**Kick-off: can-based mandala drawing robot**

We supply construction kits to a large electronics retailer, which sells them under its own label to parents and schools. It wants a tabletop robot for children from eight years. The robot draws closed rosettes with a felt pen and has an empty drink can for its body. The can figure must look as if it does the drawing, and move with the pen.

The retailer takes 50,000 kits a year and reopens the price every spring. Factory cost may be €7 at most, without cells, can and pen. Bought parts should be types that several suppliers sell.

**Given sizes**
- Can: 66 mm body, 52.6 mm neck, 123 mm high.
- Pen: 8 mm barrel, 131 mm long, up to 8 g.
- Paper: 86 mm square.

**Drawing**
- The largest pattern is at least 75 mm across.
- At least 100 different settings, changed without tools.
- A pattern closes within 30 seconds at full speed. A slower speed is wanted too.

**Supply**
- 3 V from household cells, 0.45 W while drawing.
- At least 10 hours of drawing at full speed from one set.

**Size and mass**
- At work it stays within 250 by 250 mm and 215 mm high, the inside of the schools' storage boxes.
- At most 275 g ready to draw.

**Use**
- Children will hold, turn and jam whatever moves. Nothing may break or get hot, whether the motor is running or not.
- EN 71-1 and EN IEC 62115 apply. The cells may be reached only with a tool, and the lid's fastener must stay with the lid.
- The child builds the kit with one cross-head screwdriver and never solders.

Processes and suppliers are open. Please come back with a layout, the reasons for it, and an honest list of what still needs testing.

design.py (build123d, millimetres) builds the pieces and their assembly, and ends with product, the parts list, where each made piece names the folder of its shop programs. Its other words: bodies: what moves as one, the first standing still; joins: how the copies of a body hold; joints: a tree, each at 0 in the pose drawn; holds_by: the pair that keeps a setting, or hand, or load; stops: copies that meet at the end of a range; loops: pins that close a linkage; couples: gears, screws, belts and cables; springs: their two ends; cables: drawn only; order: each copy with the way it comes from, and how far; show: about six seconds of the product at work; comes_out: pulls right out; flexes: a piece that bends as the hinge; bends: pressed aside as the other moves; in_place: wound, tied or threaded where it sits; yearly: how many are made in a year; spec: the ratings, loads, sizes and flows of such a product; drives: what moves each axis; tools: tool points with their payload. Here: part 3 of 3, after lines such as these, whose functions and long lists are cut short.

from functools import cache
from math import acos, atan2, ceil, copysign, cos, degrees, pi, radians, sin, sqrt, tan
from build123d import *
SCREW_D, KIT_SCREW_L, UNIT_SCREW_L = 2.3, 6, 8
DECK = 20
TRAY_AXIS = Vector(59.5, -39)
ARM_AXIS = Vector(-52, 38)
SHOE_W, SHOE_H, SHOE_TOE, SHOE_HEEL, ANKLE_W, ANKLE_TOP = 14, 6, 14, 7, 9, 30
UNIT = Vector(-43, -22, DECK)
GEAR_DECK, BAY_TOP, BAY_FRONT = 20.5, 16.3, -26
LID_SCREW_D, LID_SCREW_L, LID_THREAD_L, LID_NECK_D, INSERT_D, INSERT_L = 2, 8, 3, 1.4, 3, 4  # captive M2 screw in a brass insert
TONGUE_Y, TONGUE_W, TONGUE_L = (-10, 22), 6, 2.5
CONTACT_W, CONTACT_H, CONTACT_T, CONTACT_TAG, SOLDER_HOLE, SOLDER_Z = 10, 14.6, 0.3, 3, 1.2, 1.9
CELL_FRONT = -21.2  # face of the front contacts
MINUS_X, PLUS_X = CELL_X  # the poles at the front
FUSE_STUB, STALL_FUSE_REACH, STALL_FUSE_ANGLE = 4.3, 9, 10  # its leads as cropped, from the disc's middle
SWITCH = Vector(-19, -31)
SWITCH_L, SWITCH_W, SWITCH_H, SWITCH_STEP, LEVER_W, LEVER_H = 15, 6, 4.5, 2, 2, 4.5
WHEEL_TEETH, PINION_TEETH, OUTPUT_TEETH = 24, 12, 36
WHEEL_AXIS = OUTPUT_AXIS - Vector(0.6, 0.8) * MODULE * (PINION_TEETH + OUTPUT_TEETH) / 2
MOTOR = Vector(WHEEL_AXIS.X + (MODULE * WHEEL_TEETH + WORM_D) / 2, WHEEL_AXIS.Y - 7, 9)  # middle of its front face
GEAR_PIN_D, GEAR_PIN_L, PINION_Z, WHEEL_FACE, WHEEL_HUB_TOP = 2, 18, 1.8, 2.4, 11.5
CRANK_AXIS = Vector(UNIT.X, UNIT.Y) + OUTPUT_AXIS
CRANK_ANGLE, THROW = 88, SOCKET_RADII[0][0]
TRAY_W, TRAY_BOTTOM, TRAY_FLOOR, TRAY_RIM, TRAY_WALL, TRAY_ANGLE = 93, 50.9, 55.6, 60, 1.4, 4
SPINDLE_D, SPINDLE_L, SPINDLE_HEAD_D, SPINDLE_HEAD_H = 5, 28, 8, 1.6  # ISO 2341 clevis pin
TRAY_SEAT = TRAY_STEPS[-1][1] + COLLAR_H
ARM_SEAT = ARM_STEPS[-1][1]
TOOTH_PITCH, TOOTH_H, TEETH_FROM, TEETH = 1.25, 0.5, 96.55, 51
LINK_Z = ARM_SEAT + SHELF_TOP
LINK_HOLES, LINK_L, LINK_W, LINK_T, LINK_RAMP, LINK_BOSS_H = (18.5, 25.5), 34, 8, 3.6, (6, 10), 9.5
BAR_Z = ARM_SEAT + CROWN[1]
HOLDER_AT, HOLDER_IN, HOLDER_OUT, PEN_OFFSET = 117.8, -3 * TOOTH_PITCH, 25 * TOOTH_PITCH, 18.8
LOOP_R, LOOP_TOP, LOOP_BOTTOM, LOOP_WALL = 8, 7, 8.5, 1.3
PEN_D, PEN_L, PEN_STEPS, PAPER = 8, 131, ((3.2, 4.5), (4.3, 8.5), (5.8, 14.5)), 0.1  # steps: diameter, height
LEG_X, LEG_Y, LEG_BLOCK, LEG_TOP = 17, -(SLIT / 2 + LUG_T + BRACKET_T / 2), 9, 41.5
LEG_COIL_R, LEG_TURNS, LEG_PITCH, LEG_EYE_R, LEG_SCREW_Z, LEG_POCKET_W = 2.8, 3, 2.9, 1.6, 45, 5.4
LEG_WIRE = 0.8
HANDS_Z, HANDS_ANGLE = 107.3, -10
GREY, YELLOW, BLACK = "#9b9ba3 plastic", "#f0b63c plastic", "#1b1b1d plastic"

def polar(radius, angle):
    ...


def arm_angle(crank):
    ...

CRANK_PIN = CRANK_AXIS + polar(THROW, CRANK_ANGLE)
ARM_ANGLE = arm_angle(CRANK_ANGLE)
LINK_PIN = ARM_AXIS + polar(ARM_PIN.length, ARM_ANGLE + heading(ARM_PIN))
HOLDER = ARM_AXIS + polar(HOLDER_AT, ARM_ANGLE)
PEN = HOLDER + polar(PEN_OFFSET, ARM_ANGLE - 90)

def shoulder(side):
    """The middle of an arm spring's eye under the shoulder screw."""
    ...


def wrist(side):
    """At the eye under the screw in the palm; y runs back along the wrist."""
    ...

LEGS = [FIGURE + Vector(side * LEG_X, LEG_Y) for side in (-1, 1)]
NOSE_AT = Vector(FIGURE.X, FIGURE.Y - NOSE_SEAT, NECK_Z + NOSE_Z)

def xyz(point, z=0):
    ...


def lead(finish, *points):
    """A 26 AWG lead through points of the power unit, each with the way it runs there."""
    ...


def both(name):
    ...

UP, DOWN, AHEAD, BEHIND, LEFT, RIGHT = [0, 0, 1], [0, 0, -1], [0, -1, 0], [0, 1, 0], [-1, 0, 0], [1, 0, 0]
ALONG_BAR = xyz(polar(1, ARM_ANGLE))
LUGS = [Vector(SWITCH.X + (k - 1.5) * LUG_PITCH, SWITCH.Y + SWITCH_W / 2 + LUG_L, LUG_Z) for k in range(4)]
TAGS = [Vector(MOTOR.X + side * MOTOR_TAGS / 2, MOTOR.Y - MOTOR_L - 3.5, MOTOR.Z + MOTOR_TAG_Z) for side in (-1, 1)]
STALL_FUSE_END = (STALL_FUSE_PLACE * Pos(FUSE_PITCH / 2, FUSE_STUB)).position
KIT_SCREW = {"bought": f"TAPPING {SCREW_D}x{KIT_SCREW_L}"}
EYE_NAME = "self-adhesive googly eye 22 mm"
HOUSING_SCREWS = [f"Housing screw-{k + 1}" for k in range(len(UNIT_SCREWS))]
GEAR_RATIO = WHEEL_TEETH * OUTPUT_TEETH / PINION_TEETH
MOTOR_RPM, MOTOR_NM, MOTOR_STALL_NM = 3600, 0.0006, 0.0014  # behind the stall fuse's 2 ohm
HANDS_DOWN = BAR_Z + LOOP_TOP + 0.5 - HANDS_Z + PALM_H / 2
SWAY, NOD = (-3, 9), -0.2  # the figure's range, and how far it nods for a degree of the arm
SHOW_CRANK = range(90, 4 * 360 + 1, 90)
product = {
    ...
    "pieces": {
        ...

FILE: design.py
        "Cell": {"bought": "CELL AA"},
        "Gear pin": {"bought": f"ISO2338 {GEAR_PIN_D}x{GEAR_PIN_L}"},
        "Tray spindle": {"bought": f"clevis pin ISO 2341-A {SPINDLE_D} x {SPINDLE_L}", "material": "steel", "finish": "zinc steel", "grams": 4.9},
        "Belt": {"bought": "round rubber belt 1.8 x 280, stretched to 297", "material": "rubber NBR", "finish": "black rubber", "grams": 0.9},
        "Rubber band": {"bought": "rubber band 40 x 1", "material": "rubber NR", "finish": "#e8c8a8 rubber", "grams": 0.15},
        "Pen": {"bought": "felt pen 8 x 131", "material": "PP", "finish": "#a83232 plastic", "grams": 6},
        "Can": {"bought": "empty drink can 355 ml", "material": "aluminium", "finish": "#b43a48 paint", "grams": 13},
        "Eye": {"bought": EYE_NAME, "material": "PET", "finish": "white plastic", "grams": 0.4},
        "Pupil": {"bought": EYE_NAME, "material": "PET", "finish": BLACK, "grams": 0.05},
        "Housing screw": {"bought": f"TAPPING {SCREW_D}x{UNIT_SCREW_L}"},
        "Lid screw": {"bought": f"captive pan-head screw M{LID_SCREW_D} x {LID_SCREW_L}, cross recess", "material": "steel", "finish": "zinc steel", "grams": 0.25,
                      "threads": [{"male": True, "d": LID_SCREW_D, "pitch": 0.4, "from": [0, 0, LID_THREAD_L - LID_SCREW_L], "to": [0, 0, -LID_SCREW_L]}]},
        "Lid insert": {"bought": f"INSERT M{LID_SCREW_D}x{INSERT_L}"},
        **{name: KIT_SCREW for name in ("Pulley screw", "Foot screw", "Leg screw", "Torso screw", "Hip screw", "Shoulder screw", "Wrist screw")},
    },
    "bodies": {
        "frame": ["Base-1"],
        "slider": ["Switch lever-1", "Switch slider-1"],
        "rotor": ["Motor shaft-1", "Worm-1"],
        "worm wheel": ["Compound gear-1"],
        "crank": ["Output gear-1", "Output shaft-1", "Crank pulley-1", "Pulley screw-1", "Knob-1"],
        "link": ["Link-1"],
        "arm": ["Arm-1"],
        "holder": ["Pen holder-1"],
        "pen": ["Pen-1"],
        "hands": ["Hands-1", *both("Wrist screw")],
        "tray": ["Tray-1", "Tray pulley-1", "Tray spindle-1"],
        "figure": ["Leg bracket-1", *both("Leg screw"), "Can-1", "Back-1", "Torso-1", "Hip-1", *both("Torso screw"), *both("Hip screw"), *both("Shoulder screw"), "Left arm spring-1", "Right arm spring-1",
                   "Spectacles-1", "Rubber band-1", *both("Eye"), *both("Pupil"), "Nose-1"],
        "moustache": ["Moustache-1"],
    },

    "joins": [
        ["Switch-1", "Chassis-1", "press"],  # its slider and the cover shut it in
        ["Gear pin-1", "Chassis-1", "press"],  # base and cover shut it in
        *([name, "Chassis-1", "stake"] for name in (*both("Contact"), "Bridge contact-1")),  # a tag folded under the floor
        ["Cell spring-1", "Bridge contact-1", "solder"],
        ["Cell spring-2", "Contact-2", "solder"],
        ["Capacitor-1", "Motor-1", "solder"],
        ["Diode-1", "Switch-1", "solder"],
        ["Stall fuse-1", "Contact-1", "solder"],
        ["Lid insert-1", "Housing cover-1", "press"],  # set in hot
        ["Switch slider-1", "Switch lever-1", "press"],  # its flange lies under the cover
        ["Worm-1", "Motor shaft-1", "press"],
        ["Output shaft-1", "Output gear-1", "clamp"],  # the clutch's ribs in their flutes carry the torque
        ["Knob-1", "Crank pulley-1", "snap"],
        ["Tray pulley-1", "Tray spindle-1", "overmould"],
        ["Tray-1", "Tray pulley-1", "stake"],
        ["Can-1", "Torso-1", "clamp"],
        ["Can-1", "Hip-1", "clamp"],
        *(["Rubber band-1", name, "tie"] for name in ("Spectacles-1", "Can-1")),  # hooked on and stretched, without a knot
        *([name, "Spectacles-1", "glue"] for name in both("Eye")),
        ["Nose-1", "Spectacles-1", "snap"],
    ],
    "joints": [
        {"name": "crank", "type": "hinge", "on": "frame", "moves": "crank", "at": xyz(CRANK_AXIS, DECK + GEAR_DECK), "axis": UP},
        {"name": "worm wheel", "type": "hinge", "on": "frame", "moves": "worm wheel", "at": xyz(UNIT + WHEEL_AXIS, MOTOR.Z), "axis": UP},
        {"name": "rotor", "type": "hinge", "on": "frame", "moves": "rotor", "at": xyz(UNIT + MOTOR), "axis": BEHIND},
        {"name": "tray", "type": "hinge", "on": "frame", "moves": "tray", "at": xyz(TRAY_AXIS, TRAY_SEAT), "axis": UP},
        {"name": "crank pin", "type": "hinge", "on": "crank", "moves": "link", "at": xyz(CRANK_PIN, LINK_Z), "axis": UP},
        {"name": "arm", "type": "hinge", "on": "frame", "moves": "arm", "at": xyz(ARM_AXIS, ARM_SEAT), "axis": UP},
        {"name": "pen slide", "type": "slide", "on": "arm", "moves": "holder", "at": xyz(HOLDER, BAR_Z), "axis": ALONG_BAR, "range": [HOLDER_IN, HOLDER_OUT], "comes_out": True, "holds_by": ["Pen holder-1", "Arm-1"]},
        {"name": "pen lift", "type": "slide", "on": "holder", "moves": "pen", "at": xyz(PEN, BAR_Z), "axis": UP, "range": [-PAPER, BAR_Z + LOOP_TOP - TRAY_FLOOR - PEN_STEPS[-1][1]], "comes_out": True, "holds_by": ["Pen holder-1", "Pen-1"]},
        {"name": "hands", "type": "slide", "on": "pen", "moves": "hands", "at": xyz(PEN, HANDS_Z), "axis": UP, "range": [HANDS_DOWN, TRAY_FLOOR + PEN_L - HANDS_Z - 10], "comes_out": True, "holds_by": ["Hands-1", "Pen-1"]},
        {"name": "sway", "type": "hinge", "on": "frame", "moves": "figure", "at": xyz((LEGS[0] + LEGS[1]) / 2, (ANKLE_TOP + LEG_TOP) / 2), "axis": RIGHT, "range": list(SWAY), "flexes": "Leg spring-1"},
        {"name": "moustache", "type": "hinge", "on": "figure", "moves": "moustache", "at": xyz(NOSE_AT), "axis": AHEAD},
        {"name": "switch", "type": "slide", "on": "frame", "moves": "slider", "at": xyz(UNIT + SWITCH, SWITCH_H), "axis": RIGHT, "range": [-SWITCH_STEP, SWITCH_STEP], "holds_by": ["Switch lever-1", "Switch-1"]},
    ],
    "stops": [
        *({"joint": "switch", "at": way * SWITCH_STEP, "between": ["Switch lever-1", "Switch-1"]} for way in (-1, 1)),
        {"joint": "pen slide", "at": HOLDER_IN, "between": ["Pen holder-1", "Arm-1"]},
        {"joint": "hands", "at": HANDS_DOWN, "between": ["Hands-1", "Pen holder-1"]},
    ],
    "loops": [{"between": ["link", "arm"], "at": xyz(LINK_PIN, LINK_Z + LINK_BOSS_H / 2), "axis": UP}],
    "couples": [
        {"follows": "worm wheel", "drive": "rotor", "ratio": -1 / WHEEL_TEETH, "between": ["Compound gear-1", "Worm-1"]},
        {"follows": "crank", "drive": "worm wheel", "ratio": -PINION_TEETH / OUTPUT_TEETH, "between": ["Output gear-1", "Compound gear-1"]},
        {"follows": "tray", "drive": "crank", "between": ["Tray pulley-1", "Crank pulley-1"], "belt": "Belt-1"},
    ],
    # Through 72 : 1 at 30 % efficiency the crank makes 50 rpm, rated 13 mN m and 30 at a stall; behind the diode it makes 29 rpm, with 22 at a stall, and 16 when the cells are down to 1.2 V each.
    # Pen, springs, belt and bearings need 4 mN m as set, and 8 in the widest setting.
    # Forced by hand, the clutch ratchets at about 90 mN m; the gears' teeth bear 350.
    "drives": [{"joint": "rotor", "by": ["Motor-1", "Motor shaft-1"], "rated": MOTOR_NM, "peak": MOTOR_STALL_NM, "speed": 6 * MOTOR_RPM}],
    "tools": [{"on": "Pen holder-1", "at": xyz(PEN, TRAY_FLOOR + PAPER), "payload_kg": 0.008}],
    "bends": [["Pen holder-1", "Arm-1"], ["Pen holder-1", "Pen-1"], ["Hands-1", "Pen-1"]],
    "springs": [
        *({"copy": f"{name} arm spring-1", "from": ["figure", xyz(shoulder(side))], "to": ["hands", xyz(wrist(side).origin)]} for name, side in (("Left", -1), ("Right", 1))),
        *({"copy": name, "from": ["frame", xyz(leg, ANKLE_TOP + LEG_WIRE / 2)], "to": ["figure", xyz(leg - Vector(0, LEG_COIL_R), LEG_SCREW_Z)]} for name, leg in zip(both("Leg spring"), LEGS)),
    ],
    # Supply: two AA cells in series, 3 V, 0.15 A drawing and 0.41 A stalled.
    # Plus leaves its contact through a resettable fuse, so a short to minus trips it. At full speed it should also cut off a stalled motor;
    # stalled at the slow speed, the motor takes 0.30 A and warms by about 19 K.
    # The switch is driver and stop in one: left is off, the middle takes both cells through the diode under its lugs, right takes them directly (red).
    # Its common lug feeds the only motor (blue), which returns to minus (black). There is no brake, encoder or sensor.
    "cables": [
        lead("red plastic", (STALL_FUSE_END, (-1, 0, 0.6)), ((PLUS_X, -25.4, 3), LEFT), (LUGS[3] + Vector(0, 0, 0.6), (-1, -0.3, -0.2))),
        lead("blue plastic", (TAGS[0], AHEAD), ((TAGS[0].X - 4, -31.5, 12), (-1, 0, -1)), ((6, -28.5, 4.2), (-1, 0.3, -0.1)), ((-2, -25.8, 5.3), LEFT), ((-14, -25.8, 5.3), LEFT), (LUGS[1] + Vector(0, -0.2, 0.6), (-1, -0.2, -0.7))),
        lead("black plastic", (TAGS[1], AHEAD), ((TAGS[1].X - 4, -32.5, 9), (-1, 0, -1)), ((10, -28, 3), (-1, 0.4, 0)), ((0, -24.5, 4.4), LEFT), ((-16, -24.5, 4.4), LEFT),
             ((MINUS_X + 3, -24.8, 3.4), (-1, 0, -0.4)), ((MINUS_X, CELL_FRONT - CONTACT_T, SOLDER_Z), BEHIND)),
    ],
    "order": [
        {"put": ["Base-1"]},
        {"group": "minus contact", "steps": [{"put": ["Contact-2"]}, {"put": ["Cell spring-2"], "from": BEHIND, "travel": 10}]},
        {"group": "bridge", "steps": [{"put": ["Bridge contact-1"]}, {"put": ["Cell spring-1"], "from": AHEAD, "travel": 10}]},
        {"group": "chassis", "steps": [{"put": ["Chassis-1"]}, *({"put": [name], "from": UP, "travel": 25} for name in ("Contact-1", "@minus contact", "@bridge"))]},
        {"put": ["@chassis"], "from": UP, "travel": 30},
        {"put": ["Stall fuse-1"], "from": xyz(polar(1, STALL_FUSE_ANGLE - 90)), "travel": 4},
        {"put": ["Gear pin-1"], "from": UP, "travel": 25},
        {"group": "switch", "steps": [{"put": ["Switch-1", "Switch lever-1"]}, {"put": ["Diode-1"], "from": DOWN, "travel": 5}]},
        {"put": ["@switch"], "from": UP, "travel": 20},
        {"put": ["Switch slider-1"], "from": UP, "travel": 20},
        {"group": "output", "steps": [{"put": ["Output gear-1"]}, {"put": ["Output shaft-1"], "from": UP, "travel": 15}]},
        {"put": ["@output"], "from": UP, "travel": 25},
        {"put": ["Compound gear-1"], "from": UP, "travel": 30},
        {"group": "motor", "steps": [{"put": ["Motor-1", "Motor shaft-1"]}, {"put": ["Worm-1"], "from": BEHIND, "travel": 12}, {"put": ["Capacitor-1"], "from": UP, "travel": 10}]},
        {"put": ["@motor"], "from": UP, "travel": 30},
        {"group": "cover", "steps": [{"put": ["Housing cover-1"]}, {"put": ["Lid insert-1"], "from": UP, "travel": 15}]},
        {"put": ["@cover"], "from": UP, "travel": 40},
        {"put": HOUSING_SCREWS, "from": DOWN, "travel": 25},
        {"put": both("Cell"), "from": UP, "travel": 30},
        {"put": ["Battery lid-1"], "path": [[-TONGUE_L - 0.5, 0, 0], [0, 0, 20]]},
        {"put": ["Lid screw-1"], "from": UP, "travel": 15},
        {"put": ["Crank pulley-1"], "from": UP, "travel": 15},
        {"put": ["Pulley screw-1"], "from": UP, "travel": 15},
        {"group": "turntable", "steps": [{"put": ["Tray spindle-1"]}, {"put": ["Tray pulley-1"], "from": DOWN, "travel": 30}, {"put": ["Tray-1"], "from": UP, "travel": 15}]},
        {"put": ["@turntable"], "from": UP, "travel": 25},
        {"put": ["Belt-1"], "in_place": "wound"},  # a closed ring, stretched over both pulleys
        {"group": "pen arm", "steps": [{"put": ["Arm-1"]}, {"put": ["Pen holder-1"], "from": ALONG_BAR, "travel": 60}]},
        {"put": ["@pen arm"], "from": UP, "travel": 40},
        {"put": ["Link-1"], "from": UP, "travel": 25},
        {"put": ["Knob-1"], "from": UP, "travel": 25},
        {"put": both("Leg spring"), "from": UP, "travel": 10},
        {"put": both("Foot screw"), "from": UP, "travel": 25},
        {"group": "face", "steps": [
            {"put": ["Spectacles-1"]},
            *({"put": [f"Eye-{k}", f"Pupil-{k}"], "from": AHEAD, "travel": 15} for k in (1, 2)),
            {"put": ["Moustache-1"], "from": AHEAD, "travel": 15},
            {"put": ["Nose-1"], "from": AHEAD, "travel": 15}]},
        {"group": "figure", "steps": [
            {"put": ["Back-1"]},
            {"put": ["Can-1"], "from": AHEAD, "travel": 50},
            {"put": ["Torso-1", "Hip-1"], "from": AHEAD, "travel": 45},
            {"put": ["Leg bracket-1"], "from": AHEAD, "travel": 45},
            {"put": [*both("Torso screw"), *both("Hip screw")], "from": AHEAD, "travel": 20},
            {"put": ["@face"], "from": AHEAD, "travel": 40},
            {"put": ["Rubber band-1"], "in_place": "wound"}]},  # stretched from hook to hook
        {"put": ["@figure"], "from": UP, "travel": 60},
        {"put": both("Leg screw"), "from": AHEAD, "travel": 10},
        {"group": "arms", "steps": [
            {"put": ["Hands-1"]},
            {"put": ["Left arm spring-1", "Right arm spring-1"], "from": DOWN, "travel": 25},
            {"put": both("Wrist screw"), "from": DOWN, "travel": 15}]},
        {"put": ["@arms"], "from": AHEAD, "travel": 50},
        {"put": both("Shoulder screw"), "from": AHEAD, "travel": 10},
        {"put": ["Pen-1"], "from": UP, "travel": 70},
    ],
    "show": [
        {"move": {"switch": SWITCH_STEP}, "seconds": 0.3},
        *({"move": {"rotor": turn * GEAR_RATIO, "sway": NOD * (arm_angle(CRANK_ANGLE + turn) - ARM_ANGLE), "moustache": 3 * cos(radians(turn))},
           "seconds": SHOW_CRANK.step * GEAR_RATIO / (6 * MOTOR_RPM), "steady": True} for turn in SHOW_CRANK),
        {"move": {"switch": -SWITCH_STEP, "moustache": 0}, "seconds": 0.3},
        {"move": {"pen lift": 4}, "seconds": 0.2},
        {"move": {"pen slide": 12 * TOOTH_PITCH, "sway": 0.7}, "seconds": 0.5},
    ],
    "spec": {"grams": 269, "volts": 3, "watts": 0.45, "size": [224, None, 192]},
}
